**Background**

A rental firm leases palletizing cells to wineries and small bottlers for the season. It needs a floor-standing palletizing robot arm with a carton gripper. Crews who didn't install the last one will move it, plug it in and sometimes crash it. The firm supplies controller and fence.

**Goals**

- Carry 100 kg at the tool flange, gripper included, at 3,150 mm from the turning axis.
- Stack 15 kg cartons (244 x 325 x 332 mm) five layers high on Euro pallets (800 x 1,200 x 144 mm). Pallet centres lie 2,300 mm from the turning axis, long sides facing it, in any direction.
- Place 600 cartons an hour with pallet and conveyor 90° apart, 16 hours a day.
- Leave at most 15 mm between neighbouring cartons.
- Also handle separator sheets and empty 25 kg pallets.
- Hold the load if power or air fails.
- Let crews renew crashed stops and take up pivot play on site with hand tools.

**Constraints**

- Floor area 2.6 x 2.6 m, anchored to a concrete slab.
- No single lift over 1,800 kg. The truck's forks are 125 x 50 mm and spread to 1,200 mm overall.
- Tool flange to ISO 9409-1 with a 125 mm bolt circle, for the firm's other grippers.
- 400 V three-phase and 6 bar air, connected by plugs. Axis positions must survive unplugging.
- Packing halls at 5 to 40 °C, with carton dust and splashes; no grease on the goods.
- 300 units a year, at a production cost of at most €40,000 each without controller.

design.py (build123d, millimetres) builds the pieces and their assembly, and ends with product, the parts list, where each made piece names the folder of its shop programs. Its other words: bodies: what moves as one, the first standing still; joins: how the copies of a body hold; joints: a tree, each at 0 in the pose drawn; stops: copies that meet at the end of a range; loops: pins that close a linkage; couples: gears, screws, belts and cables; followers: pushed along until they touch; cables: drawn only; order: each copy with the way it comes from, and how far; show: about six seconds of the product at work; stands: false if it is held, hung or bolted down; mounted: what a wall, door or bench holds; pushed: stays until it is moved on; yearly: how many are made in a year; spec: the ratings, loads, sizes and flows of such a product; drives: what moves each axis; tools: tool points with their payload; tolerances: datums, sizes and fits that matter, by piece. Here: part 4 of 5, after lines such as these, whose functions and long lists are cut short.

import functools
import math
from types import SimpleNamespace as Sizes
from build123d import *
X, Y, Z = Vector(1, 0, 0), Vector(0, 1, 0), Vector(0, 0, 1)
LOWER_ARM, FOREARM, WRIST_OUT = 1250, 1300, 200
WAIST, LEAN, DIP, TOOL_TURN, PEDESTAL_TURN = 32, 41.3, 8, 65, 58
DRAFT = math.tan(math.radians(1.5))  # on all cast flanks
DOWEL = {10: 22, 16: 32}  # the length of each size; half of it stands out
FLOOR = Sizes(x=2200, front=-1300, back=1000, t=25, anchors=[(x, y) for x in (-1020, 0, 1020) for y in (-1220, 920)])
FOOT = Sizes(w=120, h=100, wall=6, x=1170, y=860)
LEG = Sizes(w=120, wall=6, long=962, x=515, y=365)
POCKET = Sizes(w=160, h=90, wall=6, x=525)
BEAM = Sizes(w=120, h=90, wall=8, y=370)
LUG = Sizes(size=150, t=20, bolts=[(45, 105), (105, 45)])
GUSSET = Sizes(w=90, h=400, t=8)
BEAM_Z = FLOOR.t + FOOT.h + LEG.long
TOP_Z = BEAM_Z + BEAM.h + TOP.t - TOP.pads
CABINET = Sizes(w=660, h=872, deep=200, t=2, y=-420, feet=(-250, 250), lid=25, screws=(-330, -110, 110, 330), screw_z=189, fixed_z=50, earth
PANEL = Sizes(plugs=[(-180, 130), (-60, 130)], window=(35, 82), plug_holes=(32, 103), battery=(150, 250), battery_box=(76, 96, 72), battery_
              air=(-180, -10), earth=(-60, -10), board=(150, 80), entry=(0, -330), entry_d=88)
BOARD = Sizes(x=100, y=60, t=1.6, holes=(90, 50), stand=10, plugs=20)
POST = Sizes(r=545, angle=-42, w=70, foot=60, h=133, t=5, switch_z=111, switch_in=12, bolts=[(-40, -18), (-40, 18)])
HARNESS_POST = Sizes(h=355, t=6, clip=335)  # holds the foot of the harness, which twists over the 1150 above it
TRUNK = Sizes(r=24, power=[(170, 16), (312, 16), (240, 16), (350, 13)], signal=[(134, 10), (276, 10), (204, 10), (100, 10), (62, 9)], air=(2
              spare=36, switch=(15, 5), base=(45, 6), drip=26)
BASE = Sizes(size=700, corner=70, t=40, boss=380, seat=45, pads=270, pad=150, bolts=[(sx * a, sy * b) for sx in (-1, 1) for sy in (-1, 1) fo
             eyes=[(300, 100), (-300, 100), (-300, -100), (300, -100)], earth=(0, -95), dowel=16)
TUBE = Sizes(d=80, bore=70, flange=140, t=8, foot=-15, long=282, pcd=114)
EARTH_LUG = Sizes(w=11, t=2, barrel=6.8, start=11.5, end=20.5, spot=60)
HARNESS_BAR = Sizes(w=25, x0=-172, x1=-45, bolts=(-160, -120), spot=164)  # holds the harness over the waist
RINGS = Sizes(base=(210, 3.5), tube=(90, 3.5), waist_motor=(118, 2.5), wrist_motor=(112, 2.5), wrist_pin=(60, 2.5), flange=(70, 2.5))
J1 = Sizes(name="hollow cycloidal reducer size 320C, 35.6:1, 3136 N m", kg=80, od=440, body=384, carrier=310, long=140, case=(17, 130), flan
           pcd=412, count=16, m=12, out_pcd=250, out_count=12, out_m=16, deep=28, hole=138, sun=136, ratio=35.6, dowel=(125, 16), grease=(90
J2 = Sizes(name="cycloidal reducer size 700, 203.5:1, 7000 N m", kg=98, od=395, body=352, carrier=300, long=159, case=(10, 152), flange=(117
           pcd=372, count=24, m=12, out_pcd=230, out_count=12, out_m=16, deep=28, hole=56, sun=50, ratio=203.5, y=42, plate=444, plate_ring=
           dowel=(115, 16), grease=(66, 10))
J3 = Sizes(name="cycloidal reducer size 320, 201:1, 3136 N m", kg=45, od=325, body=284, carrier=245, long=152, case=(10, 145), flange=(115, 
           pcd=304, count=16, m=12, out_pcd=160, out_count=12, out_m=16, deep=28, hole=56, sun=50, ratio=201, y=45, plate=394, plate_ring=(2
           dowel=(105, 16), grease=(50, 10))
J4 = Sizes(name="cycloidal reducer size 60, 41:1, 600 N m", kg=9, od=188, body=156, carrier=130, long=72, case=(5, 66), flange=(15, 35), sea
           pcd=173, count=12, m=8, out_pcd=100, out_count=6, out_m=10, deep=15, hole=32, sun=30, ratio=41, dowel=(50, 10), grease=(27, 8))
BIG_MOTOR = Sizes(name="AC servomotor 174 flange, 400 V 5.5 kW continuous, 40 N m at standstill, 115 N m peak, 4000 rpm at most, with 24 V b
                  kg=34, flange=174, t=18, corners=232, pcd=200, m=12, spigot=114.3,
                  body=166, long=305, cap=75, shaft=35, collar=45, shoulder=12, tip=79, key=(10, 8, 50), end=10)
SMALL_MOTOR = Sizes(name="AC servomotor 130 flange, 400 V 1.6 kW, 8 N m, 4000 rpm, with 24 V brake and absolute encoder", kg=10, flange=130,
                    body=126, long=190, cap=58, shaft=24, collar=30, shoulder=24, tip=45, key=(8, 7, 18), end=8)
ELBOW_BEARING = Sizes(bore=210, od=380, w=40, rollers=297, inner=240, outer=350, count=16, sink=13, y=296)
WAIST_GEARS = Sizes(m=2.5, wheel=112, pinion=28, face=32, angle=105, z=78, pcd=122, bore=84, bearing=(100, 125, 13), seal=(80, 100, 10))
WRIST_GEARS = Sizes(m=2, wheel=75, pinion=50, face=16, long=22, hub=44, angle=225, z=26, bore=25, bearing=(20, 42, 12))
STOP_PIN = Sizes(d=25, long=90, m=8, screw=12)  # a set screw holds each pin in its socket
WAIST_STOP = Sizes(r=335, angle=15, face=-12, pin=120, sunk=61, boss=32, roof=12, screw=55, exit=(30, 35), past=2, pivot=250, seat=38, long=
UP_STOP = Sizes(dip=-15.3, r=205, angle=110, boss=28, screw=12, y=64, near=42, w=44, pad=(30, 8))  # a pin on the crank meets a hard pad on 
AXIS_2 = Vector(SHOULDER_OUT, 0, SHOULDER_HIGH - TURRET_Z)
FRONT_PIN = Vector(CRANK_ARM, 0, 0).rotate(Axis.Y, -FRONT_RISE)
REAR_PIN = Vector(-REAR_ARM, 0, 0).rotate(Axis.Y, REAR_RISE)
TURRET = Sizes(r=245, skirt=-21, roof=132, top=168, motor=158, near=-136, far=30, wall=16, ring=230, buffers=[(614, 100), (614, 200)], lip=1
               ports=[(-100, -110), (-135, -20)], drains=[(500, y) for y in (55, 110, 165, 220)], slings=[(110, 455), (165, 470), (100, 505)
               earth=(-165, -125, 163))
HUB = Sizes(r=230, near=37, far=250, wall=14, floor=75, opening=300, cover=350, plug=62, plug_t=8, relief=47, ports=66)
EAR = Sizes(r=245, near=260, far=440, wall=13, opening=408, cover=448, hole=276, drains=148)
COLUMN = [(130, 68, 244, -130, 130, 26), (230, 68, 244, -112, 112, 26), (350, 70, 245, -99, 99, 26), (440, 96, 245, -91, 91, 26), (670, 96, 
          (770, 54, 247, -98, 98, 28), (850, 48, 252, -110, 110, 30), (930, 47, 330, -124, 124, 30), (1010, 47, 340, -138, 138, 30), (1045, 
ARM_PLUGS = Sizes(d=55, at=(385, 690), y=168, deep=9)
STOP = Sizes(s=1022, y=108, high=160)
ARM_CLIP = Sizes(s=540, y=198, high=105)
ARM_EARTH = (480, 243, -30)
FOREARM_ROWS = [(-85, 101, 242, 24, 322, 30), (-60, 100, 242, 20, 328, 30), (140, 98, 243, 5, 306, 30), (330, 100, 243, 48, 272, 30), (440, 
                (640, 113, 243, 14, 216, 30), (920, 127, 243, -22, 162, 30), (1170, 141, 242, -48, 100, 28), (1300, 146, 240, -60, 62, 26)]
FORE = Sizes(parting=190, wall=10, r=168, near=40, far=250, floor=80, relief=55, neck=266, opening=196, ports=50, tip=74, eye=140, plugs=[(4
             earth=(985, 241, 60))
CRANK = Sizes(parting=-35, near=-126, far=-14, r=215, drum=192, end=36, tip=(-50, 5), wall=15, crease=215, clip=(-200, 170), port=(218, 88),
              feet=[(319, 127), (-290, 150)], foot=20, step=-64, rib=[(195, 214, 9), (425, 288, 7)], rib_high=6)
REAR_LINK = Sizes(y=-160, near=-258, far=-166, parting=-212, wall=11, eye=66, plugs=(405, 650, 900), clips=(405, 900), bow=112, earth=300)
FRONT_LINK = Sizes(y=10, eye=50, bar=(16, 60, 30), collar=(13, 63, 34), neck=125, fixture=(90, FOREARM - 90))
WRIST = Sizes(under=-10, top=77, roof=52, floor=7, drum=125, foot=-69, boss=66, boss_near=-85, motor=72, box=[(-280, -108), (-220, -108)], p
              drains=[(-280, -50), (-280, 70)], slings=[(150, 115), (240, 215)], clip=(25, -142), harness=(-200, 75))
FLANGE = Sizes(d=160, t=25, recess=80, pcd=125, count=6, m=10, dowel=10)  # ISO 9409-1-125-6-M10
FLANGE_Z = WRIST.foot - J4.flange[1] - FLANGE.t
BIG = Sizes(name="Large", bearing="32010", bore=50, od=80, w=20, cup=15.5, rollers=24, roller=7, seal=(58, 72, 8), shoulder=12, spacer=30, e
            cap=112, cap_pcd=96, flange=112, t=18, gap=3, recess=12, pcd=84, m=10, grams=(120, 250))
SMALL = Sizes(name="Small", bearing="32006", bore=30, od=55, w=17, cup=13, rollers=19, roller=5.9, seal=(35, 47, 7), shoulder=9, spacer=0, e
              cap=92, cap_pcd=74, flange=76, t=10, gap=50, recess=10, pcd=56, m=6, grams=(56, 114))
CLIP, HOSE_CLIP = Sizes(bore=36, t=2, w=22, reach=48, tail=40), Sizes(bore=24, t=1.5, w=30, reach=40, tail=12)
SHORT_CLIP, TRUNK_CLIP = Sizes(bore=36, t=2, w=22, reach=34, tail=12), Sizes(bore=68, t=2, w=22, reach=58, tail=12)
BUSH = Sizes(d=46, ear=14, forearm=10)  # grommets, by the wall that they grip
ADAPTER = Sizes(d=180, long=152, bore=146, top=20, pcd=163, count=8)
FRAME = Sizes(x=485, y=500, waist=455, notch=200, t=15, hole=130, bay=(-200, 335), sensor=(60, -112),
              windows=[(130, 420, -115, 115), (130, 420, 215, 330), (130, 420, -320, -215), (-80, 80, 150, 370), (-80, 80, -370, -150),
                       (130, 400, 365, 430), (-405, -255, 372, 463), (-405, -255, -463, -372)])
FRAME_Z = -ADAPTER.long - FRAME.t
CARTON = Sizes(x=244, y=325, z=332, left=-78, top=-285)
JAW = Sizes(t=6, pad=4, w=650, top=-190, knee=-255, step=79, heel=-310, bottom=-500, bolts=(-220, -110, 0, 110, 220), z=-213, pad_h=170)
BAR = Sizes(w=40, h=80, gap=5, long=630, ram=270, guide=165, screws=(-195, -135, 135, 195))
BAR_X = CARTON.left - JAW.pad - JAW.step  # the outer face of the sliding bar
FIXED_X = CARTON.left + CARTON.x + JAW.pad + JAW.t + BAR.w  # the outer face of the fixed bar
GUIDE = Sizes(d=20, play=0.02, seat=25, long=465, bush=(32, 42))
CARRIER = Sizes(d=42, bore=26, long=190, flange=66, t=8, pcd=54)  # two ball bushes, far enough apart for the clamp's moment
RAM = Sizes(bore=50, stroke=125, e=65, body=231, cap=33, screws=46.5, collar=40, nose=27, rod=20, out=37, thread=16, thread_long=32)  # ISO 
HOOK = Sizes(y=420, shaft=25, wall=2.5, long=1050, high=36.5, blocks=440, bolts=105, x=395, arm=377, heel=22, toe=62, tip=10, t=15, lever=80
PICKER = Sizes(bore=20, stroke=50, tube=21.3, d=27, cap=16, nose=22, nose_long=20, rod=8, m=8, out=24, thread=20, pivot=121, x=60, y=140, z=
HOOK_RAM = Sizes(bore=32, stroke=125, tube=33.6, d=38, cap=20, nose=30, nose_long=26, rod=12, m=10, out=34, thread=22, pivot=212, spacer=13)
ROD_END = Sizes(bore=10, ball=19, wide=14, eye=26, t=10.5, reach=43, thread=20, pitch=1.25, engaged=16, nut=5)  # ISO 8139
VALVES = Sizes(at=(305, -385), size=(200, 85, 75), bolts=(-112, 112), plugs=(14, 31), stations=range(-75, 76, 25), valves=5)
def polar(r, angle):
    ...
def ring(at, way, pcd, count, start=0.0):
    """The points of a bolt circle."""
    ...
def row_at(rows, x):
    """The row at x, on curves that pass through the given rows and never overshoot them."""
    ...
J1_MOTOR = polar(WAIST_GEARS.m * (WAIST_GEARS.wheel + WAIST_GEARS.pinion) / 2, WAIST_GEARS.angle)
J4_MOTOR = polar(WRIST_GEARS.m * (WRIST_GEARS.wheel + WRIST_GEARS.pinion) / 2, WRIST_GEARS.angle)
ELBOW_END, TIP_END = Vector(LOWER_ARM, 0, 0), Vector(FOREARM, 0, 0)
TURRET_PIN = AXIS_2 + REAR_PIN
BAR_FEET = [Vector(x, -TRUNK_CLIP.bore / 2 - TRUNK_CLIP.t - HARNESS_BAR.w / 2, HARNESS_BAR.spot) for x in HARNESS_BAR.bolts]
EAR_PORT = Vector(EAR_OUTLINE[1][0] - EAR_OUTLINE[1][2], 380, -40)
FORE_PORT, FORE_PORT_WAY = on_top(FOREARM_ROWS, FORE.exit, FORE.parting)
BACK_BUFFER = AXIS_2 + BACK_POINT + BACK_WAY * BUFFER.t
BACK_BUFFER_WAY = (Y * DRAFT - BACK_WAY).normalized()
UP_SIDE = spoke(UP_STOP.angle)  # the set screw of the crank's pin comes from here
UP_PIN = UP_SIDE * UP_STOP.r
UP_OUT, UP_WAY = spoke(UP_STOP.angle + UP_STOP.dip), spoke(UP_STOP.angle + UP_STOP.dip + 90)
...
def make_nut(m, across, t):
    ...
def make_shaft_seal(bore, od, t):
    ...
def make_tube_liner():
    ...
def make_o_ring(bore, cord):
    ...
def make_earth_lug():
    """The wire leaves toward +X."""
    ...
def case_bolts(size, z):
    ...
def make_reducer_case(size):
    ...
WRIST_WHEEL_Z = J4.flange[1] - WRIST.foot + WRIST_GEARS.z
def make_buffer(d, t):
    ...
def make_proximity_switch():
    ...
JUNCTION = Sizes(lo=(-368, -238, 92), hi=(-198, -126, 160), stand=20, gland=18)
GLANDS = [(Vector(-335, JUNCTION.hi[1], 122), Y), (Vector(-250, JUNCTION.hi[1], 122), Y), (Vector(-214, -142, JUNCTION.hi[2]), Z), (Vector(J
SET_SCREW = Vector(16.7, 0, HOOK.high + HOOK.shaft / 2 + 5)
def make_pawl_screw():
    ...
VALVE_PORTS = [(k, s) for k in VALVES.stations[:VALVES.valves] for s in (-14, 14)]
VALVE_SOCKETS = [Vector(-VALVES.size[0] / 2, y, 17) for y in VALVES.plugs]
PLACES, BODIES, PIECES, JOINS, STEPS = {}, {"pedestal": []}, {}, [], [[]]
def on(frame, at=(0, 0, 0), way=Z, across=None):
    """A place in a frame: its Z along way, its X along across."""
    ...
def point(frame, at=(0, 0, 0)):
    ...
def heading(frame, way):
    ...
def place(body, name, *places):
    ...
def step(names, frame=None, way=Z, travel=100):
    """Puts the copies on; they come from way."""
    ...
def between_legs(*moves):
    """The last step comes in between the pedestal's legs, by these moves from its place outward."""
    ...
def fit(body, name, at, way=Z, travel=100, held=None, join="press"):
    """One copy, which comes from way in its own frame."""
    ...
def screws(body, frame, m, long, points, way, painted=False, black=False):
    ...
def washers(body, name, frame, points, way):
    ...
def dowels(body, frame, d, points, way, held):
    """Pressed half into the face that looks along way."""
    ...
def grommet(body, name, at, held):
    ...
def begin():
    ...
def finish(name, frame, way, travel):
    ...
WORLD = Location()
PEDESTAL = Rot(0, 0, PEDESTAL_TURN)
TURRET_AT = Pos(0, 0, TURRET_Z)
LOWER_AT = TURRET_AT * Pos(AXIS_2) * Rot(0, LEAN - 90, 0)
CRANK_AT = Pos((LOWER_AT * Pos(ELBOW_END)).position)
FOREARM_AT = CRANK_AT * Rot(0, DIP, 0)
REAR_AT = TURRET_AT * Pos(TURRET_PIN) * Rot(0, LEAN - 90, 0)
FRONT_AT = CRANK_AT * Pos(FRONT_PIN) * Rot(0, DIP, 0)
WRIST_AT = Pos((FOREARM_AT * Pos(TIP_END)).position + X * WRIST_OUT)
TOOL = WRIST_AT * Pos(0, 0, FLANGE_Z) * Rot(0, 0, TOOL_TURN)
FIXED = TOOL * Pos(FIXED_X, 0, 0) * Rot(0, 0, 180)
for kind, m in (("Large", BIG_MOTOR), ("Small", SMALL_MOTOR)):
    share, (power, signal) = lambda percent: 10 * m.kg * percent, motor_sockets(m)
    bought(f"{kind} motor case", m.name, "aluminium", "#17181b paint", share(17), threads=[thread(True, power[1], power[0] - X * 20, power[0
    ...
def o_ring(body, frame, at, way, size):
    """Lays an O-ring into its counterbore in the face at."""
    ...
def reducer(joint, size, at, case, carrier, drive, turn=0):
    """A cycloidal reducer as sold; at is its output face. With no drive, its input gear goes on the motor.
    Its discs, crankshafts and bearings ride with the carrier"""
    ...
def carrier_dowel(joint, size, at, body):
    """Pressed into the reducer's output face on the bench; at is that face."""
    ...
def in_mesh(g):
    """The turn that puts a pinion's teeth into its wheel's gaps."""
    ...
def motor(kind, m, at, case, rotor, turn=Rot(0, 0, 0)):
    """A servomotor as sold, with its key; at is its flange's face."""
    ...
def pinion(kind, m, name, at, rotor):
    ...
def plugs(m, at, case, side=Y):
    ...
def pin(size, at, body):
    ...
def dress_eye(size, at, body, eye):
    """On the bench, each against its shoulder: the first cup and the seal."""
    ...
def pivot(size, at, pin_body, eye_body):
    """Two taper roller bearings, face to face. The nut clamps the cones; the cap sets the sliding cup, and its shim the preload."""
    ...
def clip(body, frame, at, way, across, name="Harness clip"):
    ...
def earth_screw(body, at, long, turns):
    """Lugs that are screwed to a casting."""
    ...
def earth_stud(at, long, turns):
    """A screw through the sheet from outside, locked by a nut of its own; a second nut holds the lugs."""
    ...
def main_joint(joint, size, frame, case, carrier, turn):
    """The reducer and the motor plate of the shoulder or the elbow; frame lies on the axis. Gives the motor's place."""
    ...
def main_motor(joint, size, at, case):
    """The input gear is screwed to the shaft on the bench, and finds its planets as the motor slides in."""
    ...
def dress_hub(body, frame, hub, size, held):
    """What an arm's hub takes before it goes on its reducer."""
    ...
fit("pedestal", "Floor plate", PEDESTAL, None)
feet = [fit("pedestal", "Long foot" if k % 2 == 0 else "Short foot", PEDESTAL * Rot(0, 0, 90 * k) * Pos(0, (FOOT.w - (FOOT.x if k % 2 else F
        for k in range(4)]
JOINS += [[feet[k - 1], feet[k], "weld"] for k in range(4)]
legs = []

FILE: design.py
for k, (sx, sy) in enumerate(CORNERS):
    long_foot, short_foot = feet[1 + sy], feet[2 - sx]
    lug = fit("pedestal", "Anchor lug", PEDESTAL * Pos(sx * INNER.X, sy * INNER.Y, FLOOR.t) * Rot(0, 0, 180 + 90 * k), Z, 120, long_foot, "weld")
    legs.append(fit("pedestal", "Leg", on(PEDESTAL, (sx * LEG.x, sy * LEG.y, BEAM_Z - LEG.long / 2), X * sy, Z), X, 30, long_foot, "weld"))
    gusset = fit("pedestal", "Gusset", on(PEDESTAL, (sx * (LEG.x - LEG.w / 2), sy * LEG.y - sx * GUSSET.t / 2, FLOOR.t + FOOT.h), Y * sx, X * -sx), X, 30, legs[-1], "weld")
    JOINS += [[lug, short_foot, "weld"], [legs[-1], short_foot, "weld"], [gusset, long_foot, "weld"]]
pockets = [fit("pedestal", "Fork pocket", PEDESTAL * Pos(sx * POCKET.x, 0, BEAM_Z + POCKET.h / 2) * Rot(0, 0, 90), Z, 30) for sx in (1, -1)]
beams = [fit("pedestal", "Cross beam", PEDESTAL * Rot(0, 0, turn) * Pos(0, -BEAM.y, BEAM_Z + BEAM.h / 2), Z, 120) for turn in (0, 180)]
top = fit("pedestal", "Top plate", PEDESTAL * Pos(0, 0, BEAM_Z + BEAM.h), Z, 30)
JOINS += [[leg, pockets[sx < 0], "weld"] for leg, (sx, _) in zip(legs, CORNERS)] + [[beam, other, "weld"] for beam in beams for other in (*pockets, top)]  # MAG fillet welds
finish("pedestal", WORLD, Z, 100)
screws("pedestal", PEDESTAL, 20, 40, [(x, y, FLOOR.t + LUG.t) for x, y in LUG_BOLTS], Z)
between_legs(Z * 600, Y * 1400)
BASE_AT = PEDESTAL * Pos(0, 0, TOP_Z)
dowels("pedestal", BASE_AT, BASE.dowel, BASE_DOWELS, Z, top)
begin()
fit("pedestal", "Base", BASE_AT, None)
o_ring("pedestal", BASE_AT, Z * 10, -Z, RINGS.tube)
(BASE_LUG,) = earth_screw("pedestal", on(BASE_AT, (*BASE.earth, 10), -Z, X), 16, [0])
fit("pedestal", "Drain plug", on(BASE_AT, BASE_DRAIN, -Z), Z, 20)
finish("base", WORLD, Z, 100)
fit("pawl", "Stop pawl", BASE_AT * PAWL_AT, Z, 40)
fit("pedestal", "Pawl screw", BASE_AT * PAWL_AT, Z, 60)
PAWL_HEADS = screws("pedestal", BASE_AT, 16, 25, PAWL_STOPS, Z)
screws("pedestal", BASE_AT, 20, 60, [(x, y, BASE.t - 2) for x, y in BASE.bolts], Z)
fit("pedestal", "Switch post", BASE_AT * POST_AT, Z, 50)
screws("pedestal", BASE_AT * POST_AT, 8, 20, [(x, y, POST.t) for x, y in POST.bolts], Z)
SWITCH_AT = on(BASE_AT * POST_AT, (POST.t / 2 - POST.switch_in, 0, POST.switch_z), X)  # screwed in to 4 from the turret's dog
fit("pedestal", "Zero switch", SWITCH_AT, Z, 60)
fit("pedestal", "Sensor nut", SWITCH_AT * Pos(0, 0, POST.t / 2 + POST.switch_in), Z, 50)
o_ring("pedestal", BASE_AT, Z * BASE.seat, Z, RINGS.base)

# ---- waist
J1_AT = Pos(0, 0, TOP_Z + BASE.seat)
begin()
turret = fit("turret", "Turret", TURRET_AT, None)
fit("turret", "Tube seal", on(TURRET_AT, Z * (TURRET.roof + WAIST_GEARS.bearing[2] + 3 + WAIST_GEARS.seal[2]), -Z), Z, 200, turret)
fit("turret", "Long stop pin", on(TURRET_AT, STRIKER + Z * WAIST_STOP.sunk, -Z), Z, 80)
fit("turret", "Stop screw", on(TURRET_AT, STRIKER + Y * (STOP_PIN.d / 2 + STOP_PIN.screw) + Z * WAIST_STOP.screw, Y), Z, 160)
begin()
step(reducer("Waist", J1, J1_AT, "turret", "pedestal", "centre gear", PEDESTAL_TURN))
carrier_dowel("Waist", J1, J1_AT * PEDESTAL, "pedestal")
MESH_1 = TURRET_AT * Pos(0, 0, WAIST_GEARS.z)
wheel = fit("centre gear", "Centre gear", MESH_1, Z, 30)
screws("centre gear", MESH_1, 6, 40, ring((0, 0, WAIST_GEARS.face), Z, WAIST_GEARS.pcd, 8), Z)
at = TURRET_AT * Pos(0, 0, TURRET.roof)
_, inner = step(place("turret", "Centre bearing outer ring", at) + place("centre gear", "Centre bearing inner ring", at), at, Z, 30)
JOINS.append([inner, wheel, "press"])  # the outer ring slides into the turret
finish("waist reducer", WORLD, -Z, 200)
screws("turret", J1_AT, J1.m, 50, case_bolts(J1, J1.flange[0]), -Z)
finish("waist", WORLD, Z, 150)
screws("pedestal", BASE_AT, J1.out_m, 60, ring((0, 0, 10), Z, J1.out_pcd, J1.out_count, 15), -Z)
between_legs(Z * -300, Y * 1400)
begin()
sleeve_copy = fit("pedestal", "Cable tube", BASE_AT * Pos(0, 0, 10), None)
fit("pedestal", "Tube flange", BASE_AT * Pos(0, 0, 10 - TUBE.t), -Z, 30, sleeve_copy, "weld")  # TIG fillet weld from below
fit("pedestal", "Tube liner", on(BASE_AT, Z * (10 + TUBE.foot), -Z), Z, 60, sleeve_copy)
finish("cable tube", WORLD, -Z, 320)
between_legs(Z * -500, Y * 1400)
screws("pedestal", BASE_AT, 6, 20, ring((0, 0, 10 - TUBE.t), Z, TUBE.pcd, 4, 45), -Z)
between_legs(Z * -300, Y * 1400)
fit("pedestal", "Tube liner", BASE_AT * Pos(0, 0, 10 + TUBE.long), Z, 60, sleeve_copy)
M1 = TURRET_AT * Pos(J1_MOTOR + Z * TURRET.motor)
o_ring("turret", M1, (0, 0, 0), Z, RINGS.waist_motor)
begin()
motor("Large", BIG_MOTOR, M1, "turret", "waist rotor", in_mesh(WAIST_GEARS))
pinion("Large", BIG_MOTOR, "Waist pinion", M1 * in_mesh(WAIST_GEARS), "waist rotor")
finish("waist motor", M1, Z, 120)
plugs(BIG_MOTOR, M1, "turret", -Y)
for name, (x, y) in zip(("Grease nipple", "Drain plug"), TURRET.ports):
    fit("turret", name, TURRET_AT * Pos(x, y, TURRET.top - 2), Z, 20)
for x, y in TURRET.buffers:
    fit("turret", "Stop buffer", TURRET_AT * Pos(x, y, TURRET.lip), Z, 30)
fit("turret", "Stop buffer", on(TURRET_AT, BACK_BUFFER, BACK_BUFFER_WAY), Z, 30)
TURRET_LUGS = earth_screw("turret", TURRET_AT * Pos(TURRET.earth), 20, [120, 185, 270])
for p in BAR_FEET:
    fit("turret", "Box spacer", TURRET_AT * Pos(p), Z, 30)
BAR_AT = TURRET_AT * Pos(0, BAR_FEET[0].Y, HARNESS_BAR.spot + JUNCTION.stand)
begin()
fit("turret", "Harness bar", BAR_AT, None)
clip("turret", BAR_AT, (-TRUNK_CLIP.reach, HARNESS_BAR.w / 2, HARNESS_BAR.w / 2), Y, X, "Trunk clip")
finish("harness bar", WORLD, Z, 40)
screws("turret", BAR_AT, 8, 60, [(x, 0, HARNESS_BAR.w) for x in HARNESS_BAR.bolts], Z)

# ---- shoulder
M2 = main_joint("Shoulder", J2, TURRET_AT * Pos(AXIS_2), "turret", "lower arm", 90 - LEAN)
begin()
lower_arm = fit("lower arm", "Lower arm", LOWER_AT, None)
dress_hub("lower arm", LOWER_AT, HUB, J2, lower_arm)
finish("lower arm", WORLD, Y, 400)
screws("lower arm", LOWER_AT, J2.out_m, 55, ring((0, HUB.floor - 2, 0), Y, J2.out_pcd, J2.out_count, 15), Y)
main_motor("Shoulder", J2, M2, "turret")
fit("lower arm", "Stop buffer", on(LOWER_AT, (STOP.s, STOP.y, -STOP.high), -Z), Z, 30)
grommet("lower arm", "Cable bush", on(LOWER_AT, EAR_PORT + X * (BUSH.ear - 2), -X), lower_arm)
ARM_LUGS = earth_screw("lower arm", on(LOWER_AT, ARM_EARTH, Y, X), 16, [180, 0])
for way in (Z, -Z):
    for s in ARM_PLUGS.at:
        fit("lower arm", "Hole plug", on(LOWER_AT, Vector(s, ARM_PLUGS.y, 0) + way * (row_at(COLUMN, s)[4] - 1), way), Z, 30, lower_arm)

# ---- elbow
at = on(LOWER_AT, ELBOW_END + Y * ELBOW_BEARING.y, Y, X)
step(place("lower arm", "Elbow bearing outer ring", at) + place("forearm", "Elbow bearing inner ring", on(FOREARM_AT, Y * ELBOW_BEARING.y, Y, X)), at, Z, 200)
sunk = ELBOW_BEARING.w - ELBOW_BEARING.sink
screws("lower arm", at, 12, 45, ring((0, 0, sunk), Z, ELBOW_BEARING.outer, ELBOW_BEARING.count), Z)
PIVOT_WRIST = on(FOREARM_AT, TIP_END + Y * FORE.eye, Y, X)
begin()
forearm = fit("forearm", "Forearm", FOREARM_AT, None)
dress_eye(BIG, PIVOT_WRIST, "forearm", forearm)
dress_hub("forearm", FOREARM_AT, FORE, J3, forearm)
fit("forearm", "Stop pad", on(FOREARM_AT, UP_PAD, UP_WAY - Y * DRAFT), Z, 30)
(FORE_LUG,) = earth_screw("forearm", on(FOREARM_AT, FORE.earth, Y, X), 12, [0])
for s, z in FORE.plugs:
    fit("forearm", "Hole plug", on(FOREARM_AT, (s, row_at(FOREARM_ROWS, s)[2] - 0.5, z), Y), Z, 30, forearm)
grommet("forearm", "Short cable bush", on(FOREARM_AT, FORE_PORT - FORE_PORT_WAY * BUSH.forearm, FORE_PORT_WAY), forearm)
fit("forearm", "Elbow dust seal", on(FOREARM_AT, Y * FORE.far, Y), Z, 80, forearm)
finish("forearm", WORLD, -Y, 400)
screws("forearm", FOREARM_AT, 12, 50, ring(Y * (ELBOW_BEARING.y + sunk), Y, ELBOW_BEARING.inner, ELBOW_BEARING.count), Y)
begin()
fit("crank", "Crank", CRANK_AT, None)
fit("crank", "Stop pin", on(CRANK_AT, UP_PIN + Y * (CRANK.end - STOP_PIN.long / 2), Y), Z, 60)
fit("crank", "Stop screw", on(CRANK_AT, UP_PIN + UP_SIDE * (STOP_PIN.d / 2 + STOP_PIN.screw) + Y * UP_STOP.screw, UP_SIDE), Z, 30)
M3 = main_joint("Elbow", J3, CRANK_AT, "crank", "forearm", -DIP)
finish("crank", WORLD, -Y, 200)
washers("forearm", "Washer M16", FOREARM_AT, ring((0, FORE.floor - 1, 0), Y, J3.out_pcd, J3.out_count, 15), Y)
screws("forearm", FOREARM_AT, J3.out_m, 60, ring((0, FORE.floor + 2, 0), Y, J3.out_pcd, J3.out_count, 15), Y)
main_motor("Elbow", J3, M3, "crank")
screws("crank", CRANK_AT, 10, 16, [(CRANK.port[0], CRANK.near - CRANK.boss, CRANK.port[1])], -Y)  # blanks the hole for a lifting eye
for name, size, at in (("Shoulder cover", HUB, Y * HUB.far), ("Elbow cover", EAR, ELBOW_END + Y * EAR.far)):
    fit("lower arm", name, on(LOWER_AT, at, Y, X), Z, 30)
    screws("lower arm", LOWER_AT, 6, 12, ring(at + Y * 3, Y, size.cover - 20, 8, 22.5), Y)

# ---- wrist
J4_AT = WRIST_AT * Pos(0, 0, FLANGE_Z + FLANGE.t)
M4 = WRIST_AT * Pos(J4_MOTOR + Z * WRIST.motor)
PIVOT_HORN = on(WRIST_AT, HORN_PIN + Y * FRONT_LINK.y, Y, X)
begin()
fit("wrist", "Wrist housing", WRIST_AT, None)
begin()
shaft = step(reducer("Wrist", J4, J4_AT, "wrist", "tool", "wrist wheel", TOOL_TURN + CARRIER_TURN))[-1]
carrier_dowel("Wrist", J4, J4_AT * Rot(0, 0, TOOL_TURN + CARRIER_TURN), "tool")
fit("wrist wheel", "Small key", J4_AT * Pos(WRIST_GEARS.bore / 2 - 0.5, 0, WRIST_WHEEL_Z + 2), X, 20, shaft)
fit("wrist wheel", "Wrist wheel", J4_AT * Pos(0, 0, WRIST_WHEEL_Z), Z, 60)
fit("wrist wheel", "Wheel spacer", J4_AT * Pos(0, 0, WRIST_WHEEL_Z + WRIST_GEARS.long), Z, 30)
at = WRIST_AT * Pos(0, 0, WRIST.roof)
_, inner = step(place("wrist", "Wheel bearing outer ring", at) + place("wrist wheel", "Wheel bearing inner ring", at), at, Z, 30)
JOINS.append([inner, shaft, "press"])  # the outer ring slides into the housing
finish("wrist reducer", WORLD, -Z, 150)
screws("wrist", J4_AT, J4.m, 35, case_bolts(J4, J4.flange[0]), -Z)
begin()
flange = fit("tool", "Tool flange", TOOL, None)
fit("tool", "Drain plug", on(TOOL, Z * 8, -Z), Z, 20)
o_ring("tool", TOOL, Z * FLANGE.t, Z, RINGS.flange)
finish("tool flange", TOOL, -Z, 30)
screws("tool", TOOL, J4.out_m, 25, ring((0, 0, 12), -Z, J4.out_pcd, J4.out_count, CARRIER_TURN), -Z, black=True)
o_ring("wrist", M4, (0, 0, 0), Z, RINGS.wrist_motor)
begin()
motor("Small", SMALL_MOTOR, M4, "wrist", "wrist rotor", in_mesh(WRIST_GEARS))
pinion("Small", SMALL_MOTOR, "Wrist pinion", M4 * in_mesh(WRIST_GEARS), "wrist rotor")
finish("wrist motor", M4, Z, 80)
plugs(SMALL_MOTOR, M4, "wrist")
for k, (x, y) in enumerate(WRIST.ports + WRIST.drains):
    fit("wrist", "Drain plug" if k else "Grease nipple", WRIST_AT * Pos(x, y, WRIST.top - 1), Z, 20)
    fit("wrist", "Drain plug", on(WRIST_AT, (x, y, WRIST.under + 3), -Z), Z, 12)
for x, y in WRIST.box:
    fit("wrist", "Box spacer", WRIST_AT * Pos(x, y, WRIST.motor), Z, 30)
fit("wrist", "Junction box", WRIST_AT, -Y, 150)
screws("wrist", WRIST_AT, 8, 35, [(x, y, WRIST.motor + JUNCTION.stand + 4) for x, y in WRIST.box], Z)
HOSE_CLIP_AT = on(WRIST_AT, (*WRIST.clip, WRIST.motor), Z, -Y)
fit("wrist", "Hose clip", HOSE_CLIP_AT, Z, 30)
screws("wrist", HOSE_CLIP_AT, 8, 14, [(0, 0, 2 * HOSE_CLIP.t)], Z)
DECK_CLIP = clip("wrist", WRIST_AT, WRIST_CLIP, Z, X, "Short clip")
o_ring("wrist", WRIST_AT, WRIST_PIN - Y * BIG.recess, Y, RINGS.wrist_pin)
pin(BIG, on(WRIST_AT, (-WRIST_OUT, FORE.eye, 0), Y, X), "wrist")
pin(SMALL, PIVOT_HORN, "wrist")
finish("wrist", WORLD, -Y, 150)
pivot(BIG, PIVOT_WRIST, "wrist", "forearm")

# ---- levelling links
eyes = [on(REAR_AT, (x, REAR_LINK.y, 0), -Y, X) for x in (0, LOWER_ARM)]
pin(BIG, on(TURRET_AT, TURRET_PIN + Y * REAR_LINK.y, -Y, X), "turret")
pin(BIG, on(CRANK_AT, REAR_PIN + Y * REAR_LINK.y, -Y, X), "crank")
begin()
link = fit("rear link", "Rear link", REAR_AT, None)
for at in eyes:
    dress_eye(BIG, at, "rear link", link)
for s in REAR_LINK.plugs:
    fit("rear link", "Hole plug", on(REAR_AT, (s, REAR_LINK.far - 0.5, REAR_LINK.bow), Y), Z, 30, link)
finish("rear link", WORLD, -Y, 130)
for at, other in zip(eyes, ("turret", "crank")):
    pivot(BIG, at, other, "rear link")
eyes = [on(FRONT_AT, (x, FRONT_LINK.y, 0), Y, X) for x in (0, FOREARM)]
pin(SMALL, on(CRANK_AT, FRONT_PIN + Y * FRONT_LINK.y, Y, X), "crank")
begin()
link = fit("front link", "Front link", FRONT_AT, None)
for at in eyes:
    dress_eye(SMALL, at, "front link", link)
finish("front link", WORLD, Y, 70)
for at, other in zip(eyes, ("crank", "wrist")):
    pivot(SMALL, at, other, "front link")
LINK_CLIPS = [clip("rear link", REAR_AT, (s, REAR_LINK.near, REAR_LINK.bow), -Y, Z) for s in REAR_LINK.clips]
CRANK_CLIP = clip("crank", CRANK_AT, (CRANK.clip[0], CRANK.near, CRANK.clip[1]), -Y, Z)
ARM_CLIP_AT = clip("lower arm", LOWER_AT, (ARM_CLIP.s, ARM_CLIP.y, -ARM_CLIP.high), -Z, Y)
(LINK_LUG,) = earth_screw("rear link", on(REAR_AT, LINK_EARTH, -Y, X), 12, [180])

# ---- connector cabinet
CABINET_AT = on(PEDESTAL, (0, CABINET.y, FLOOR.t + FOOT.h + CABINET.h / 2), Y, -X)
PANEL_AT = on(CABINET_AT, Z * (CABINET.deep + 2 * CABINET.t), -Z, -X)
BOARD_AT = PANEL_AT * Pos(*PANEL.board, CABINET.t + BOARD.stand)
begin()
cabinet = fit("pedestal", "Cabinet", CABINET_AT, None)
for way in (X, -X):
    for y in CABINET.screws:
        fit("pedestal", "Clinch nut", on(CABINET_AT, way * (CABINET.w / 2 - CABINET.t) + Vector(0, y, CABINET.screw_z), -way), Z, 10, cabinet)
(CABINET_LUG,) = earth_stud(on(CABINET_AT, (CABINET.earth[0], CABINET.h / 2, CABINET.earth[1]), -Y, -X), 20, [0])
finish("cabinet", CABINET_AT, -Z, 250)
screws("pedestal", CABINET_AT, 6, 10, [(x, CABINET.t - CABINET.h / 2, CABINET.fixed_z) for x in CABINET.feet], Y)
between_legs(Z * 80, Y * 1800)
step(place("pedestal", "Cabinet stay", *[on(CABINET_AT, (x, CABINET.h / 2, CABINET.fixed_z), Y) for x in CABINET.feet]), CABINET_AT, -Z, 100)
screws("pedestal", CABINET_AT, 8, 100, [(x, CABINET.h / 2 - CABINET.t, CABINET.fixed_z) for x in CABINET.feet], -Y)
between_legs(Z * -130, Y * 1800)
begin()
panel = fit("pedestal", "Connector panel", PANEL_AT, None)
for name, points, z, way in (("Clinch nut", PANEL_NUTS, CABINET.t, Z), ("Board standoff", grid(*BOARD.holes, PANEL.board), 0, -Z)):
    JOINS += [[copy, panel, "press"] for copy in step(place("pedestal", name, *[PANEL_AT * Pos(x, y, z) for x, y in points]), PANEL_AT, way, 20)]
for name, at, pattern in [("Panel socket", at, PANEL.plug_holes) for at in PANEL.plugs] + [("Battery box", PANEL.battery, PANEL.battery_holes)]:
    fit("pedestal", name, on(PANEL_AT, at, -Z, X), Z, 90)
    screws("pedestal", PANEL_AT, 4, 8, [(x, y, -4) for x, y in grid(*pattern, at)], -Z)
fit("pedestal", "Air bulkhead", on(PANEL_AT, PANEL.air, -Z), Z, 30)
fit("pedestal", "Thin nut M16", PANEL_AT * Pos(*PANEL.air, CABINET.t), Z, 30)
PANEL_LUGS = earth_stud(PANEL_AT * Pos(*PANEL.earth), 25, [0, 90, 180, 270])
fit("pedestal", "Battery board", BOARD_AT, Z, 20)
screws("pedestal", BOARD_AT, 3, 6, [(x, y, BOARD.t) for x, y in grid(*BOARD.holes)], Z)
grommet("pedestal", "Entry seal", PANEL_AT * Pos(*PANEL.entry), panel)
fit("pedestal", "Panel gasket", PANEL_AT * Pos(0, 0, CABINET.t), Z, 40, panel, "glue")
finish("connector panel", PANEL_AT, -Z, 100)
between_legs(Y * 120, Z * 40, Y * 1600)
for way in (X, -X):
    screws("pedestal", CABINET_AT, 4, 8, [way * (CABINET.w / 2 + CABINET.t) + Vector(0, y, CABINET.screw_z) for y in CABINET.screws], way)
begin()
fit("pedestal", "Harness post", PEDESTAL * HARNESS_POST_AT, None)
clip("pedestal", PEDESTAL * HARNESS_POST_AT, (HARNESS_POST.t, 0, HARNESS_POST.clip), X, Y, "Trunk clip")
finish("harness post", WORLD, Z, 200)
between_legs(Z * 200, Y * 1400)
screws("pedestal", PEDESTAL * HARNESS_POST_AT, 8, 20, [(x, y, HARNESS_POST.t) for x, y in POST.bolts], Z)
between_legs(Z * 200, Y * 1400)

# ---- gripper
dowels("tool", TOOL, FLANGE.dowel, [polar(FLANGE.pcd / 2, -30)], -Z, flange)
adapter = fit("tool", "Gripper adapter", TOOL, -Z, 30)
screws("tool", TOOL, FLANGE.m, 35, ring((0, 0, -ADAPTER.top), Z, FLANGE.pcd, FLANGE.count), -Z)
for p in ring((0, 0, -ADAPTER.long - 13), Z, ADAPTER.pcd, 2):
    fit("tool", "Dowel 8", TOOL * Pos(p), -Z, 30, adapter)
begin()
fit("tool", "Gripper frame", TOOL * Pos(0, 0, FRAME_Z), None)
begin()
fit("tool", "Fixed bar", FIXED * Pos(0, 0, FRAME_Z), None)
for sy in (-1, 1):
    at = on(FIXED, (0, sy * BAR.guide, JAW.z), X)
    begin()
    carrier = fit("tool", "Bush carrier", at, None)
    for z, way in ((0, -Z), (CARRIER.long - GUIDE.bush[1], Z)):
        fit("tool", "Linear bush", at * Pos(0, 0, z), way, 60, carrier)
    finish(f"bush carrier {(sy + 3) // 2}", at, Z, 60)
    screws("tool", at, 6, 20, ring(Z * (BAR.w + CARRIER.t), Z, CARRIER.pcd, 4, 45), Z)
PAD_Z = JAW.bottom + 5 + JAW.pad_h / 2
begin()
blade = fit("tool", "Clamp blade", on(FIXED, X * BAR.w, X, Y), None)
fit("tool", "Clamp pad", on(FIXED, (BAR.w + JAW.t, 0, PAD_Z), X, Y), Z, 20, blade, "glue")
finish("blade", FIXED, X, 200)
screws("tool", FIXED, 8, 20, [(BAR.w + JAW.t, y, JAW.z) for y in JAW.bolts], X)
RAM_FRONT = BAR_X + BAR.w + RAM.body
RAM_DRAWN = FIXED_X - BAR.w - 3 - RAM_FRONT - RAM.out
begin()
fit("clamp", "Sliding bar", TOOL * Pos(BAR_X, 0, FRAME_Z), None)
for sy in (-1, 1):
    at = on(TOOL, (RAM_FRONT, sy * BAR.ram, JAW.z), X)
    step(place("clamp", "Clamp cylinder", at) + place("tool", "Clamp piston rod", at * Pos(0, 0, RAM_DRAWN)), at, Z, 30)
    screws("clamp", TOOL, 8, 45, [(BAR_X + 9, y, z) for y, z in grid(RAM.screws, RAM.screws, (sy * BAR.ram, JAW.z))], -X)
    fit("tool", "Washer M16", at * Pos(0, 0, RAM_DRAWN + RAM.out), Z, 40)
    fit("clamp", "Guide shaft", on(TOOL, (GUIDE_START, sy * BAR.guide, JAW.z), X), Z, 30)
    screws("clamp", TOOL, 8, 20, [(BAR_X + 9, sy * BAR.guide, JAW.z)], -X)
finish("sliding bar", TOOL, -X, 320)
for sy in (-1, 1):
    fit("tool", "Thin nut M16", on(FIXED, (20, sy * BAR.ram, JAW.z), -X), Z, 40)
PICKERS = []
begin()
jaw = fit("clamp", "Clamp plate", TOOL * Pos(BAR_X, 0, 0), None)
fit("clamp", "Clamp pad", on(TOOL, (CARTON.left - JAW.pad, 0, PAD_Z), X, Y), Z, 20, jaw, "glue")
for sy in (-1, 1):
    bracket = TOOL * Pos(CARTON.left - JAW.pad - JAW.t, sy * PICKER.y, PICKER.z)
    at, picker = on(bracket, (-PICKER.x, 0, 0), -Z, X), f"picker {len(PICKERS) + 1}"
    begin()
    fit("clamp", "Picker bracket", bracket, None)
    PICKERS.append((picker, at, step(place("clamp", "Picker cylinder", at) + place(picker, "Picker piston rod", at), at, -Z, 60)))
    fit("clamp", "Nose nut", at * Pos(0, 0, 3), Z, 60)
    fit(picker, "Thin nut M8", at * Pos(0, 0, PICKER.out + 2), Z, 30)
    fit(picker, "Suction cup", at * Pos(0, 0, PICKER.out + 6), Z, 30)
    finish(picker, TOOL, -X, 60)
    screws("clamp", bracket, 5, 8, [(-3, k * 19, 28) for k in (-1, 1)], -X)
finish("clamp plate", TOOL, -X, 150)
screws("clamp", TOOL, 8, 20, [(BAR_X - JAW.t, y, JAW.z) for y in JAW.bolts], -X)
finish("clamp", TOOL, -Z, 100)
screws("tool", TOOL, 8, 30, [(x, y, -ADAPTER.long) for x, y in BAR_BOLTS], Z)
for body_name, side, levers in (("near hooks", TOOL, ((-HOOK.lever_x, -1), (HOOK.lever_x, 1))), ("far hooks", TOOL * Rot(0, 0, 180), ((HOOK.lever_x, 1),))):
    axis, slant = side * Pos(0, -HOOK.y, SHAFT_Z), Vector(0, 1, 1).normalized()
    begin()
    shaft = fit(body_name, "Hook shaft", on(axis, X * (-HOOK.long / 2), X, slant), None)
    for sx in (-1, 1):
        hook = fit(body_name, "Pallet hook", on(axis, X * (sx * HOOK.x - HOOK.t / 2), X, Y), Z * sx, 160)
        fit(body_name, "Spring pin", on(axis, X * (sx * HOOK.x) - slant * 22.5, slant), -Z, 60, shaft)
        at = on(side, (sx * HOOK.blocks, -HOOK.y, FRAME_Z), -Z, X * sx)
        step(place("tool", "Pillow block", at) + place(body_name, "Pillow insert", at), at, X, 110)
        fit(body_name, "Set screw", at * Pos(SET_SCREW), Z, 20)
    for x, up in levers:
        fit(body_name, "Hook lever", on(axis, X * (x - HOOK.t / 2), X, Vector(0, -up, up)), Z * (x / HOOK.lever_x), 30)
        fit(body_name, "Spring pin", on(axis, X * x - slant * 22.5, slant), -Z, 60, shaft)
    for sx in (-1, 1):
        fit(body_name, "Tube plug", on(axis, X * (sx * HOOK.long / 2), X * sx), Z, 20, shaft)
    finish(body_name, TOOL, -Z, 160)
screws("tool", TOOL, 10, 30, [(x, y, FRAME_Z - 15) for x, y in BLOCK_BOLTS], -Z)

for body_name, tip in (("near hooks", NEAR_TIP), ("far hooks", FAR_TIP), ("near hooks", RAM_TIP)):
    way = X * (tip.X / ROD_X)
    fit(body_name, "Washer M10", on(TOOL, tip - way * (ROD_END.wide / 2 + 2), way), Z, 20)
along = (FAR_TIP - NEAR_TIP).normalized()
begin()
fit("tie rod", "Tie rod", on(TOOL, NEAR_TIP + along * (ROD_END.reach - ROD_END.engaged), along), None)
for body_name, tip, way in (("near hooks", NEAR_TIP, -along), ("far hooks", FAR_TIP, along)):
    at = on(TOOL, tip, way, X)
    fit("tie rod", "Thin nut M10", at * Pos(0, 0, -ROD_END.reach - ROD_END.nut), Z, 30)
    step(place("tie rod", "Rod end", at) + place(body_name, "Rod end ball", at), at, Z, 30)
finish("tie rod", TOOL, -X, 40)
for body_name, tip in (("near hooks", NEAR_TIP), ("far hooks", FAR_TIP)):
    screws(body_name, TOOL, 10, 30, [tip - X * (ROD_END.wide / 2)], -X)
RAM_BLOCK_AT = TOOL * Pos(RAM_BLOCK_END, RAM_PIVOT.Y, RAM_PIVOT.Z)
fit("tool", "Ram block", RAM_BLOCK_AT, Z, 30)
screws("tool", RAM_BLOCK_AT, 6, 45, [(x, 0, 15) for x in RAM_BLOCK_BOLTS], Z)
fit("tool", "Pivot spacer", on(RAM_BLOCK_AT, way=X), Z, 30)
RAM_WAY = (RAM_TIP - RAM_PIVOT).normalized()
HOOK_RAM_AT = on(TOOL, RAM_PIVOT + RAM_WAY * HOOK_RAM.pivot, RAM_WAY, X)
begin()
step(place("hook cylinder", "Hook cylinder", HOOK_RAM_AT) + place("hook rod", "Hook piston rod", HOOK_RAM_AT * Pos(0, 0, HOOK_RAM.stroke)))
at = on(TOOL, RAM_TIP, RAM_WAY, X)
fit("hook rod", "Thin nut M10", at * Pos(0, 0, -ROD_END.reach - ROD_END.nut), Z, 30)
step(place("hook rod", "Rod end", at) + place("near hooks", "Rod end ball", at), at, Z, 30)
finish("hook cylinder", TOOL, X, 40)
screws("near hooks", TOOL, 10, 30, [RAM_TIP + X * (ROD_END.wide / 2)], X)
fit("tool", "Shoulder screw", on(RAM_BLOCK_AT, X * -RAM_PIN_SUNK, X), Z, 60)
SENSOR_AT = TOOL * Pos(*FRAME.sensor, FRAME_Z)
fit("tool", "Carton sensor", SENSOR_AT, Z, 60)
fit("tool", "Sensor nut", SENSOR_AT * Pos(0, 0, FRAME.t), Z, 50)
VALVES_AT = TOOL * Pos(*VALVES.at, -ADAPTER.long)
fit("tool", "Valve island", VALVES_AT, Z, 30)
screws("tool", VALVES_AT, 6, 20, [(x, 0, 6) for x in VALVES.bolts], Z)
step(place("tool", "Valve plug", *[on(VALVES_AT, p, -X) for p in VALVE_SOCKETS]), VALVES_AT, -X, 20)
finish("gripper", TOOL, -Z, 60)
screws("tool", TOOL, 8, 30, ring((0, 0, FRAME_Z), Z, ADAPTER.pcd, ADAPTER.count, 22.5), -Z)
for y in (-CARTON.y, 0):
    fit("tool", "Carton", TOOL * Pos(CARTON.left, y, CARTON.top), -Z, 260)


# ================================================================ cables and hoses
# The controller stands in a cabinet of its own and plugs into the two sockets of the connector panel.
# Rails: 400 V three-phase from its four fused servo amplifiers (J1 to J3 20 A, 50 A for a second; J4 5 A); 24 V 10 A for brakes, valves and sensors;
#   5 V 2 A for the encoders; air at 6 bar.
# Backup: the 6 V battery box feeds the fused battery board, and a pair runs from there into each encoder's cable behind the signal socket,
#   so that the count outlasts an unplugged controller. The cells are changed with the controller on.
# Earth, 10 mm2: power socket, panel stud, and from there cabinet, base and turret; from the turret to the rear link, and to lower arm and forearm.
#   Crank and wrist are earthed by the cores of their motor cables. Inside the castings the harness runs in a braided sleeve.
# Motors J1 to J3: amplifier 1 to 3, power socket, cable 4 x 4 + 2 x 1 mm2 (the pair is the brake's, 24 V 1.5 A). J4: amplifier 4, cable 4 x 1.5 + 2 x 0.75 mm2.
# Encoders J1 to J4: serial inputs 1 to 4, signal socket, a screened cable each. Zero switch: an input, signal socket.
# Gripper: three outputs (clamp, hooks, pickers), the pressure switch and the carton sensor share the tool cable, by way of the junction box.
# Air: bulkhead, junction box, valve island; a tube to each end of the clamp and hook cylinders, to the rear of each picker and to each cup.
# The controller takes the elbow's peak down to 4500 N m within 15 degrees of the shoulder's limits, where the rear link's lever is short,
#   the shoulder's speed down as its load grows, and a pallet on the hooks to 3 m/s2.
# The robot works inside a fence. Stop buttons, gate switches and the pendant's enabling switch are the controller's:
#   two channels open two contactors in series, the brakes fall in, and the check valves keep the clamp shut.
CABLES = []
BLACK, BLUE, PALE, GREEN = "black rubber", "#1c3a80 plastic", "#c9dde2 plastic", "#7fae2e plastic"


def via(body, frame, *points):
    return [(body, (frame * Pos(Vector(p))).position) for p in points]


def beside(route, shift):
    """A route that keeps its distance from another; shift is square to the first stretch."""
    ways = [(b - a).normalized() for (_, a), (_, b) in zip(route, route[1:])]
    shifted = []
    for (carrier, p), before, after in zip(route, ways[:1] + ways, ways + ways[-1:]):
        shift = shift - before * (shift.dot(after) / (1 + before.dot(after)))
        shifted.append((carrier, p + shift))
        shift = shift - after * shift.dot(after)
    return shifted


def cable(d, look, route, sweep=6):
    """Lays a cable along the corners of its route, with bends as wide as the stretches allow, up to sweep diameters."""
    legs = [b - a for (_, a), (_, b) in zip(route, route[1:])]
    half = [0, *(math.tan(math.radians(u.get_angle(v)) / 2) for u, v in zip(legs, legs[1:])), 0]
    room = [0.95 * leg.length / max(half[k] + half[k + 1], 1e-6) for k, leg in enumerate(legs)]
    marks = [(*route[0], legs[0])]
    for k, (carrier, p) in enumerate(route[1:-1]):
        reach = min(sweep * d, room[k], room[k + 1]) * half[k + 1]
        marks += [(carrier, p - legs[k].normalized() * reach, legs[k])] * (reach > 1) + [(carrier, p + legs[k + 1].normalized() * reach, legs[k + 1])]
    CABLES.append({"d": d, "finish": look, "through": [[carrier, point(WORLD, p), heading(WORLD, way)] for carrier, p, way in marks + [(*route[-1], legs[-1])]]})


def plug(body, name, number, d, lead):
    """The straight run into an angled plug."""
    return via(body, PLACES[name][number], (1.5 * d + lead, 0, 20 + d / 2), (1.5 * d, 0, 20 + d / 2))


def clipped(body, at, *offsets):
    """Points on the line through a harness clip."""
    return via(body, at, *[(CLIP.reach, y, CLIP.bore / 2 + CLIP.t) for y in offsets])


PANEL_Y, ENTRY_Z = CABINET.y + CABINET.deep + 2 * CABINET.t, FLOOR.t + FOOT.h + CABINET.h / 2 + PANEL.entry[1]
INSIDE = 125  # how far behind the panel the lines turn up
# straight down the waist's axis, through the post's clip, and up out of a drip loop into the panel
UNDER_BASE = via("pedestal", PEDESTAL, (0, 0, TOP_Z), (0, 0, ENTRY_Z - TRUNK.drip), (0, PANEL_Y + 96, ENTRY_Z - TRUNK.drip), (0, PANEL_Y + 40, ENTRY_Z), (0, PANEL_Y - INSIDE, ENTRY_Z))


def trunk(start, angle, rise):
    """From a point inside the connector panel, through the clips of post and turret, between which it twists, to a height over the turret."""
    lane = polar(TRUNK.r, angle)
    return via("pedestal", PANEL_AT, start, Vector(start) + Z * 100) + beside(UNDER_BASE, lane)[::-1] + via("turret", TURRET_AT, lane + Z * 208, lane + Z * rise)


def through_entry(angle):
    """Into the panel by one of the entry seal's outer holes."""
    lane = Vector(*PANEL.entry) + polar(TRUNK.spare, angle)
    return via("pedestal", PANEL_AT, lane - Z * 60, lane + Z * 70)


def contact(socket, k):
    return Vector(*PANEL.plugs[socket], 22) + Vector(8 * (-1) ** k, 12 * k - 30)


def power(k, rise):
    return trunk(contact(0, k), TRUNK.power[k][0], rise)


def signal(k, rise):
    return trunk(contact(1, k), TRUNK.signal[k][0], rise)


# waist and shoulder
cable(TRUNK.power[0][1], BLACK, power(0, 275) + via("turret", TURRET_AT, (-170, 20, 275)) + plug("turret", "Power plug", 0, 23, 113))
cable(TRUNK.signal[0][1], BLACK, signal(0, 330) + via("turret", TURRET_AT, (-154, 55, 330)) + plug("turret", "Encoder plug", 0, 17, 86))
cable(TRUNK.power[1][1], BLACK, power(1, 290) + via("turret", TURRET_AT, (80, -290, 325)) + plug("turret", "Power plug", 1, 23, 100))
cable(TRUNK.signal[1][1], BLACK, signal(1, 245) + via("turret", TURRET_AT, (40, -300, 230)) + plug("turret", "Encoder plug", 1, 17, 70))
# elbow: a loop round the rear link's foot, up its clips and across its upper pivot
HARNESS = via("turret", TURRET_AT, (-60, -345, 340), (-190, -345, 480)) + via("rear link", REAR_AT, (110, -345, 230)) + clipped("rear link", LINK_CLIPS[0], 130) \
    + clipped("rear link", LINK_CLIPS[1], -140) + via("rear link", REAR_AT, (LOWER_ARM - 15, -305, 10))
cable(TRUNK.power[2][1], BLACK, power(2, 340) + [(b, p - Y * 5) for b, p in HARNESS] + via("crank", CRANK_AT, (-300, -305, 210))
      + [(b, p - Z * 5) for b, p in clipped("crank", CRANK_CLIP, 95, -90)] + plug("crank", "Power plug", 2, 23, 107))
cable(TRUNK.signal[2][1], BLACK, signal(2, 375) + [(b, p + Y * 10) for b, p in HARNESS] + via("crank", CRANK_AT, (-300, -295, 226))
      + [(b, p + Z * 10) for b, p in clipped("crank", CRANK_CLIP, 95, -90)] + via("crank", CRANK_AT, (-108, -300, 150)) + plug("crank", "Encoder plug", 2, 17, 75))
# wrist: a loop beside the shoulder, up the lower arm, through the elbow's bearing and along the inside of the forearm
SPINE = via("turret", TURRET_AT, (95, 60, 285), (95, 345, 285), (330, 345, 150)) + via("lower arm", LOWER_AT, (20, 345, -130), (300, 270, -85)) \
    + clipped("lower arm", ARM_CLIP_AT, -90, 90) + via("lower arm", LOWER_AT, EAR_PORT - X * 95, EAR_PORT + X * 120, (LOWER_ARM, EAR_PORT.Y, 0)) \
    + via("forearm", FOREARM_AT, (0, 170, 0), (170, 170, 110), (380, 172, 155), (900, 185, 75), FORE_PORT - FORE_PORT_WAY * 90, FORE_PORT + FORE_PORT_WAY * 110, (FORE.exit + 130, 150, 255)) \
    + via("wrist", DECK_CLIP, *[(SHORT_CLIP.reach, y, SHORT_CLIP.bore / 2 + SHORT_CLIP.t) for y in (75, -40)])
LANES = [beside(SPINE, Vector(x, 0, z)) for x, z in ((7, -7), (-7, -7), (-7, 7), (7, 7))]


def into(number, lead):
    """The straight run into one of the junction box's glands."""
    at, way = GLANDS[number]
    return via("wrist", WRIST_AT, at + way * (JUNCTION.gland + lead), at + way * JUNCTION.gland)


cable(TRUNK.power[3][1], BLACK, power(3, 278) + LANES[0] + plug("wrist", "Power plug", 3, 23, 90))
cable(TRUNK.signal[3][1], BLACK, signal(3, 278) + LANES[1] + via("wrist", WRIST_AT, (-215, -25, 100), (-290, -25, 130), (-290, -25, 220)) + plug("wrist", "Encoder plug", 3, 17, 45))
cable(TRUNK.signal[4][1], BLACK, signal(4, 292) + LANES[2] + via("wrist", WRIST_AT, (-215, -10, 100)) + into(0, 60))
cable(TRUNK.air[1], BLUE, trunk((*PANEL.air, 20), TRUNK.air[0], 292) + LANES[3] + via("wrist", WRIST_AT, (-210, -10, 100)) + into(1, 45))
# tool: round the wrist's nose, and a loose turn round the adapter
COIL = via("wrist", HOSE_CLIP_AT, *[(HOSE_CLIP.reach, y, 8.5) for y in (-65, 70)]) \
    + via("wrist", WRIST_AT, (185, -160, 92), (245, -60, 95), (225, 55, -30), polar(165, 60) - Z * 125, polar(140, 120) - Z * 160) \
    + via("tool", WRIST_AT, *[polar(135, a) - Z * z for a, z in ((165, 170), (210, 140), (255, 105), (300, 92), (345, 115), (30, 175))]) + via("tool", TOOL, (165, -170, -128))
cable(12, BLUE, into(3, 55)[::-1] + COIL + via("tool", VALVES_AT, (-200, -22, 17), (-VALVES.size[0] / 2, -22, 17)), 12)
cable(9, PALE, into(2, 84)[::-1] + via("wrist", WRIST_AT, (-135, -205, 262), (-112, -196, 100)) + [(b, p + Z * 11) for b, p in COIL]
      + via("tool", VALVES_AT, VALVE_SOCKETS[0] - X * 100, VALVE_SOCKETS[0] - X * 36), 12)
FREE_PORTS = iter(VALVE_PORTS)


def tube(route, high=150):
    x, y = next(FREE_PORTS)
    cable(8, PALE, via("tool", VALVES_AT, (x, y, VALVES.size[2] + 14), (x, y, high)) + route, 12)


SWAY = (RAM.stroke - RAM_DRAWN) / 2  # the clamp's tubes hang over the middle of its travel
for sy in (-1, 1):
    for down, x in ((15, RAM_FRONT - RAM.body + RAM.cap / 2), (40, RAM_FRONT - RAM.cap / 2)):
        over = [(260, 250, -95)] * (sy > 0) + [(down - SWAY, sy * 356, -15)]
        tube(via("tool", TOOL, *over) + via("clamp", TOOL, (down, sy * 356, JAW.z), (x, sy * 356, JAW.z), (x, sy * (BAR.ram + RAM.e / 2), JAW.z)))
for k, (picker, at, _) in enumerate(PICKERS):
    for on_cup in (0, 1):
        lane = 14 * on_cup + 28 * k - 260
        port = (0, 22, PICKER.out + 28) if on_cup else (0, PICKER.d / 2, 12 + PICKER.cap / 2 - PICKER.pivot)
        tube(via("tool", TOOL, (150, lane + 10, -100), (-235 - SWAY, lane, -100)) + via("clamp", TOOL, (-235, lane, -250))
             + via(picker if on_cup else "clamp", at, Vector(port) + Y * 60, port), 135)
for z in (-HOOK_RAM.cap / 2, 12 + HOOK_RAM.cap / 2 - HOOK_RAM.pivot):
    side = Y if heading(HOOK_RAM_AT, Y)[2] > 0 else -Y
    tube(via("hook cylinder", HOOK_RAM_AT, side * 130 + Z * z, side * (HOOK_RAM.d / 2) + Z * z), 160)
cable(5, BLACK, via("tool", SENSOR_AT, Z * 42, Z * 62) + via("tool", VALVES_AT, (-185, 110, 45), VALVE_SOCKETS[1] - X * 70, VALVE_SOCKETS[1] - X * 36))
# pedestal: the zero switch's lead runs down a leg
cable(TRUNK.switch[1], BLACK, via("pedestal", SWITCH_AT, Z * 42, Z * 147) + via("pedestal", PEDESTAL, (500, -455, 1040), (430, -455, 1040), (430, -285, 1040), (430, -285, 180), (430, -110, 180), (90, -110, 200))
      + through_entry(TRUNK.switch[0]) + via("pedestal", PANEL_AT, contact(1, 5) + Z * 60, contact(1, 5)))


def from_lug(body, at, rise):
    """Out of an earth lug's barrel, and away from the metal that it lies on."""
    z = EARTH_LUG.barrel / 2
    return via(body, at, (EARTH_LUG.end, 0, z), (EARTH_LUG.end + 40, 0, z), (EARTH_LUG.end + 40, 0, rise))


def earth(*route):
    cable(TRUNK.earth, GREEN, sum(route, []))


earth(from_lug("pedestal", PANEL_LUGS[0], 70), through_entry(TRUNK.base[0])[::-1], via("pedestal", PEDESTAL, (60, -95, ENTRY_Z + 20)), from_lug("pedestal", BASE_LUG, 150)[::-1])
earth(from_lug("pedestal", PANEL_LUGS[1], 95), from_lug("pedestal", CABINET_LUG, 120)[::-1])
earth(from_lug("pedestal", PANEL_LUGS[2], 85), via("pedestal", PANEL_AT, contact(0, 4) + Z * 70, contact(0, 4)))
earth(from_lug("pedestal", PANEL_LUGS[3], INSIDE), UNDER_BASE[::-1], via("turret", TURRET_AT, Z * 208, Z * 400), from_lug("turret", TURRET_LUGS[0], 160)[::-1])
EARTH_LANE = beside(SPINE, Z * 14)
earth(from_lug("turret", TURRET_LUGS[1], 150), EARTH_LANE[:5], from_lug("lower arm", ARM_LUGS[0], 50)[::-1])
earth(from_lug("lower arm", ARM_LUGS[1], 60), EARTH_LANE[7:16], from_lug("forearm", FORE_LUG, 60)[::-1])
earth(from_lug("turret", TURRET_LUGS[2], 90), [(b, p - Y * 20) for b, p in HARNESS[:3]], from_lug("rear link", LINK_LUG, 70)[::-1])
cable(4, "red plastic", via("pedestal", PANEL_AT, (*PANEL.battery, 2), (*PANEL.battery, 100)) + via("pedestal", BOARD_AT, (0, BOARD.plugs, 88), (0, BOARD.plugs, BOARD.t)))
for k in range(4):
    pair = Vector(5 * k - 7.5, -BOARD.plugs)
    cable(3, "red plastic", via("pedestal", BOARD_AT, pair + Z * BOARD.t, pair + Z * (45 + 4 * k)) + via("pedestal", PANEL_AT, contact(1, k) + Vector(0, 6, 35 + 4 * k), contact(1, k) + Y * 6))


def copies(name, piece):
    return [where * piece for where in PLACES[name]]


if __name__ == "__main__":
    assembly = Compound(children=[
        *copies("Floor plate", make_floor_plate()),  # Floor plate
        *copies("Long foot", make_long_foot()),  # Long foot
        *copies("Short foot", make_short_foot()),  # Short foot
        *copies("Anchor lug", make_anchor_lug()),  # Anchor lug
        *copies("Leg", make_leg()),  # Leg
        *copies("Gusset", make_gusset()),  # Gusset
        *copies("Fork pocket", make_fork_pocket()),  # Fork pocket
        *copies("Cross beam", make_cross_beam()),  # Cross beam
        *copies("Top plate", make_top_plate()),  # Top plate
        *copies("Base", make_base()),  # Base
        *copies("O-ring 90 x 3.5", make_o_ring(90, 3.5)),  # O-ring 90 x 3.5
        *copies("Earth lug", make_earth_lug()),  # Earth lug
        *copies("Lock washer", make_ring(11.8, 6.1, 1.6)),  # Lock washer
        *copies("Switch post", make_switch_post()),  # Switch post
        *copies("Zero switch", make_proximity_switch()),  # Zero switch

        *copies("Sensor nut", make_nut(18, 24, 4)),  # Sensor nut
        *copies("O-ring 210 x 3.5", make_o_ring(*RINGS.base)),  # O-ring 210 x 3.5
        *copies("Dowel 16", make_dowel(16, DOWEL[16])),  # Dowel 16
        *copies("Stop pawl", make_stop_pawl()),  # Stop pawl
        *copies("Pawl screw", make_pawl_screw()),  # Pawl screw
        *copies("Stop pin", make_dowel(STOP_PIN.d, STOP_PIN.long)),  # Stop pin
        *copies("Long stop pin", make_dowel(STOP_PIN.d, WAIST_STOP.pin)),  # Long stop pin
        *copies("Stop screw", make_set_screw(STOP_PIN.m, STOP_PIN.screw)),  # Stop screw
        *copies("Stop pad", make_buffer(*UP_STOP.pad)),  # Stop pad
        *copies("Tube liner", make_tube_liner()),  # Tube liner
        *copies("Turret", make_turret()),  # Turret
        *copies("Tube seal", make_shaft_seal(*WAIST_GEARS.seal)),  # Tube seal
        *copies("Waist reducer case", make_reducer_case(J1)),  # Waist reducer case
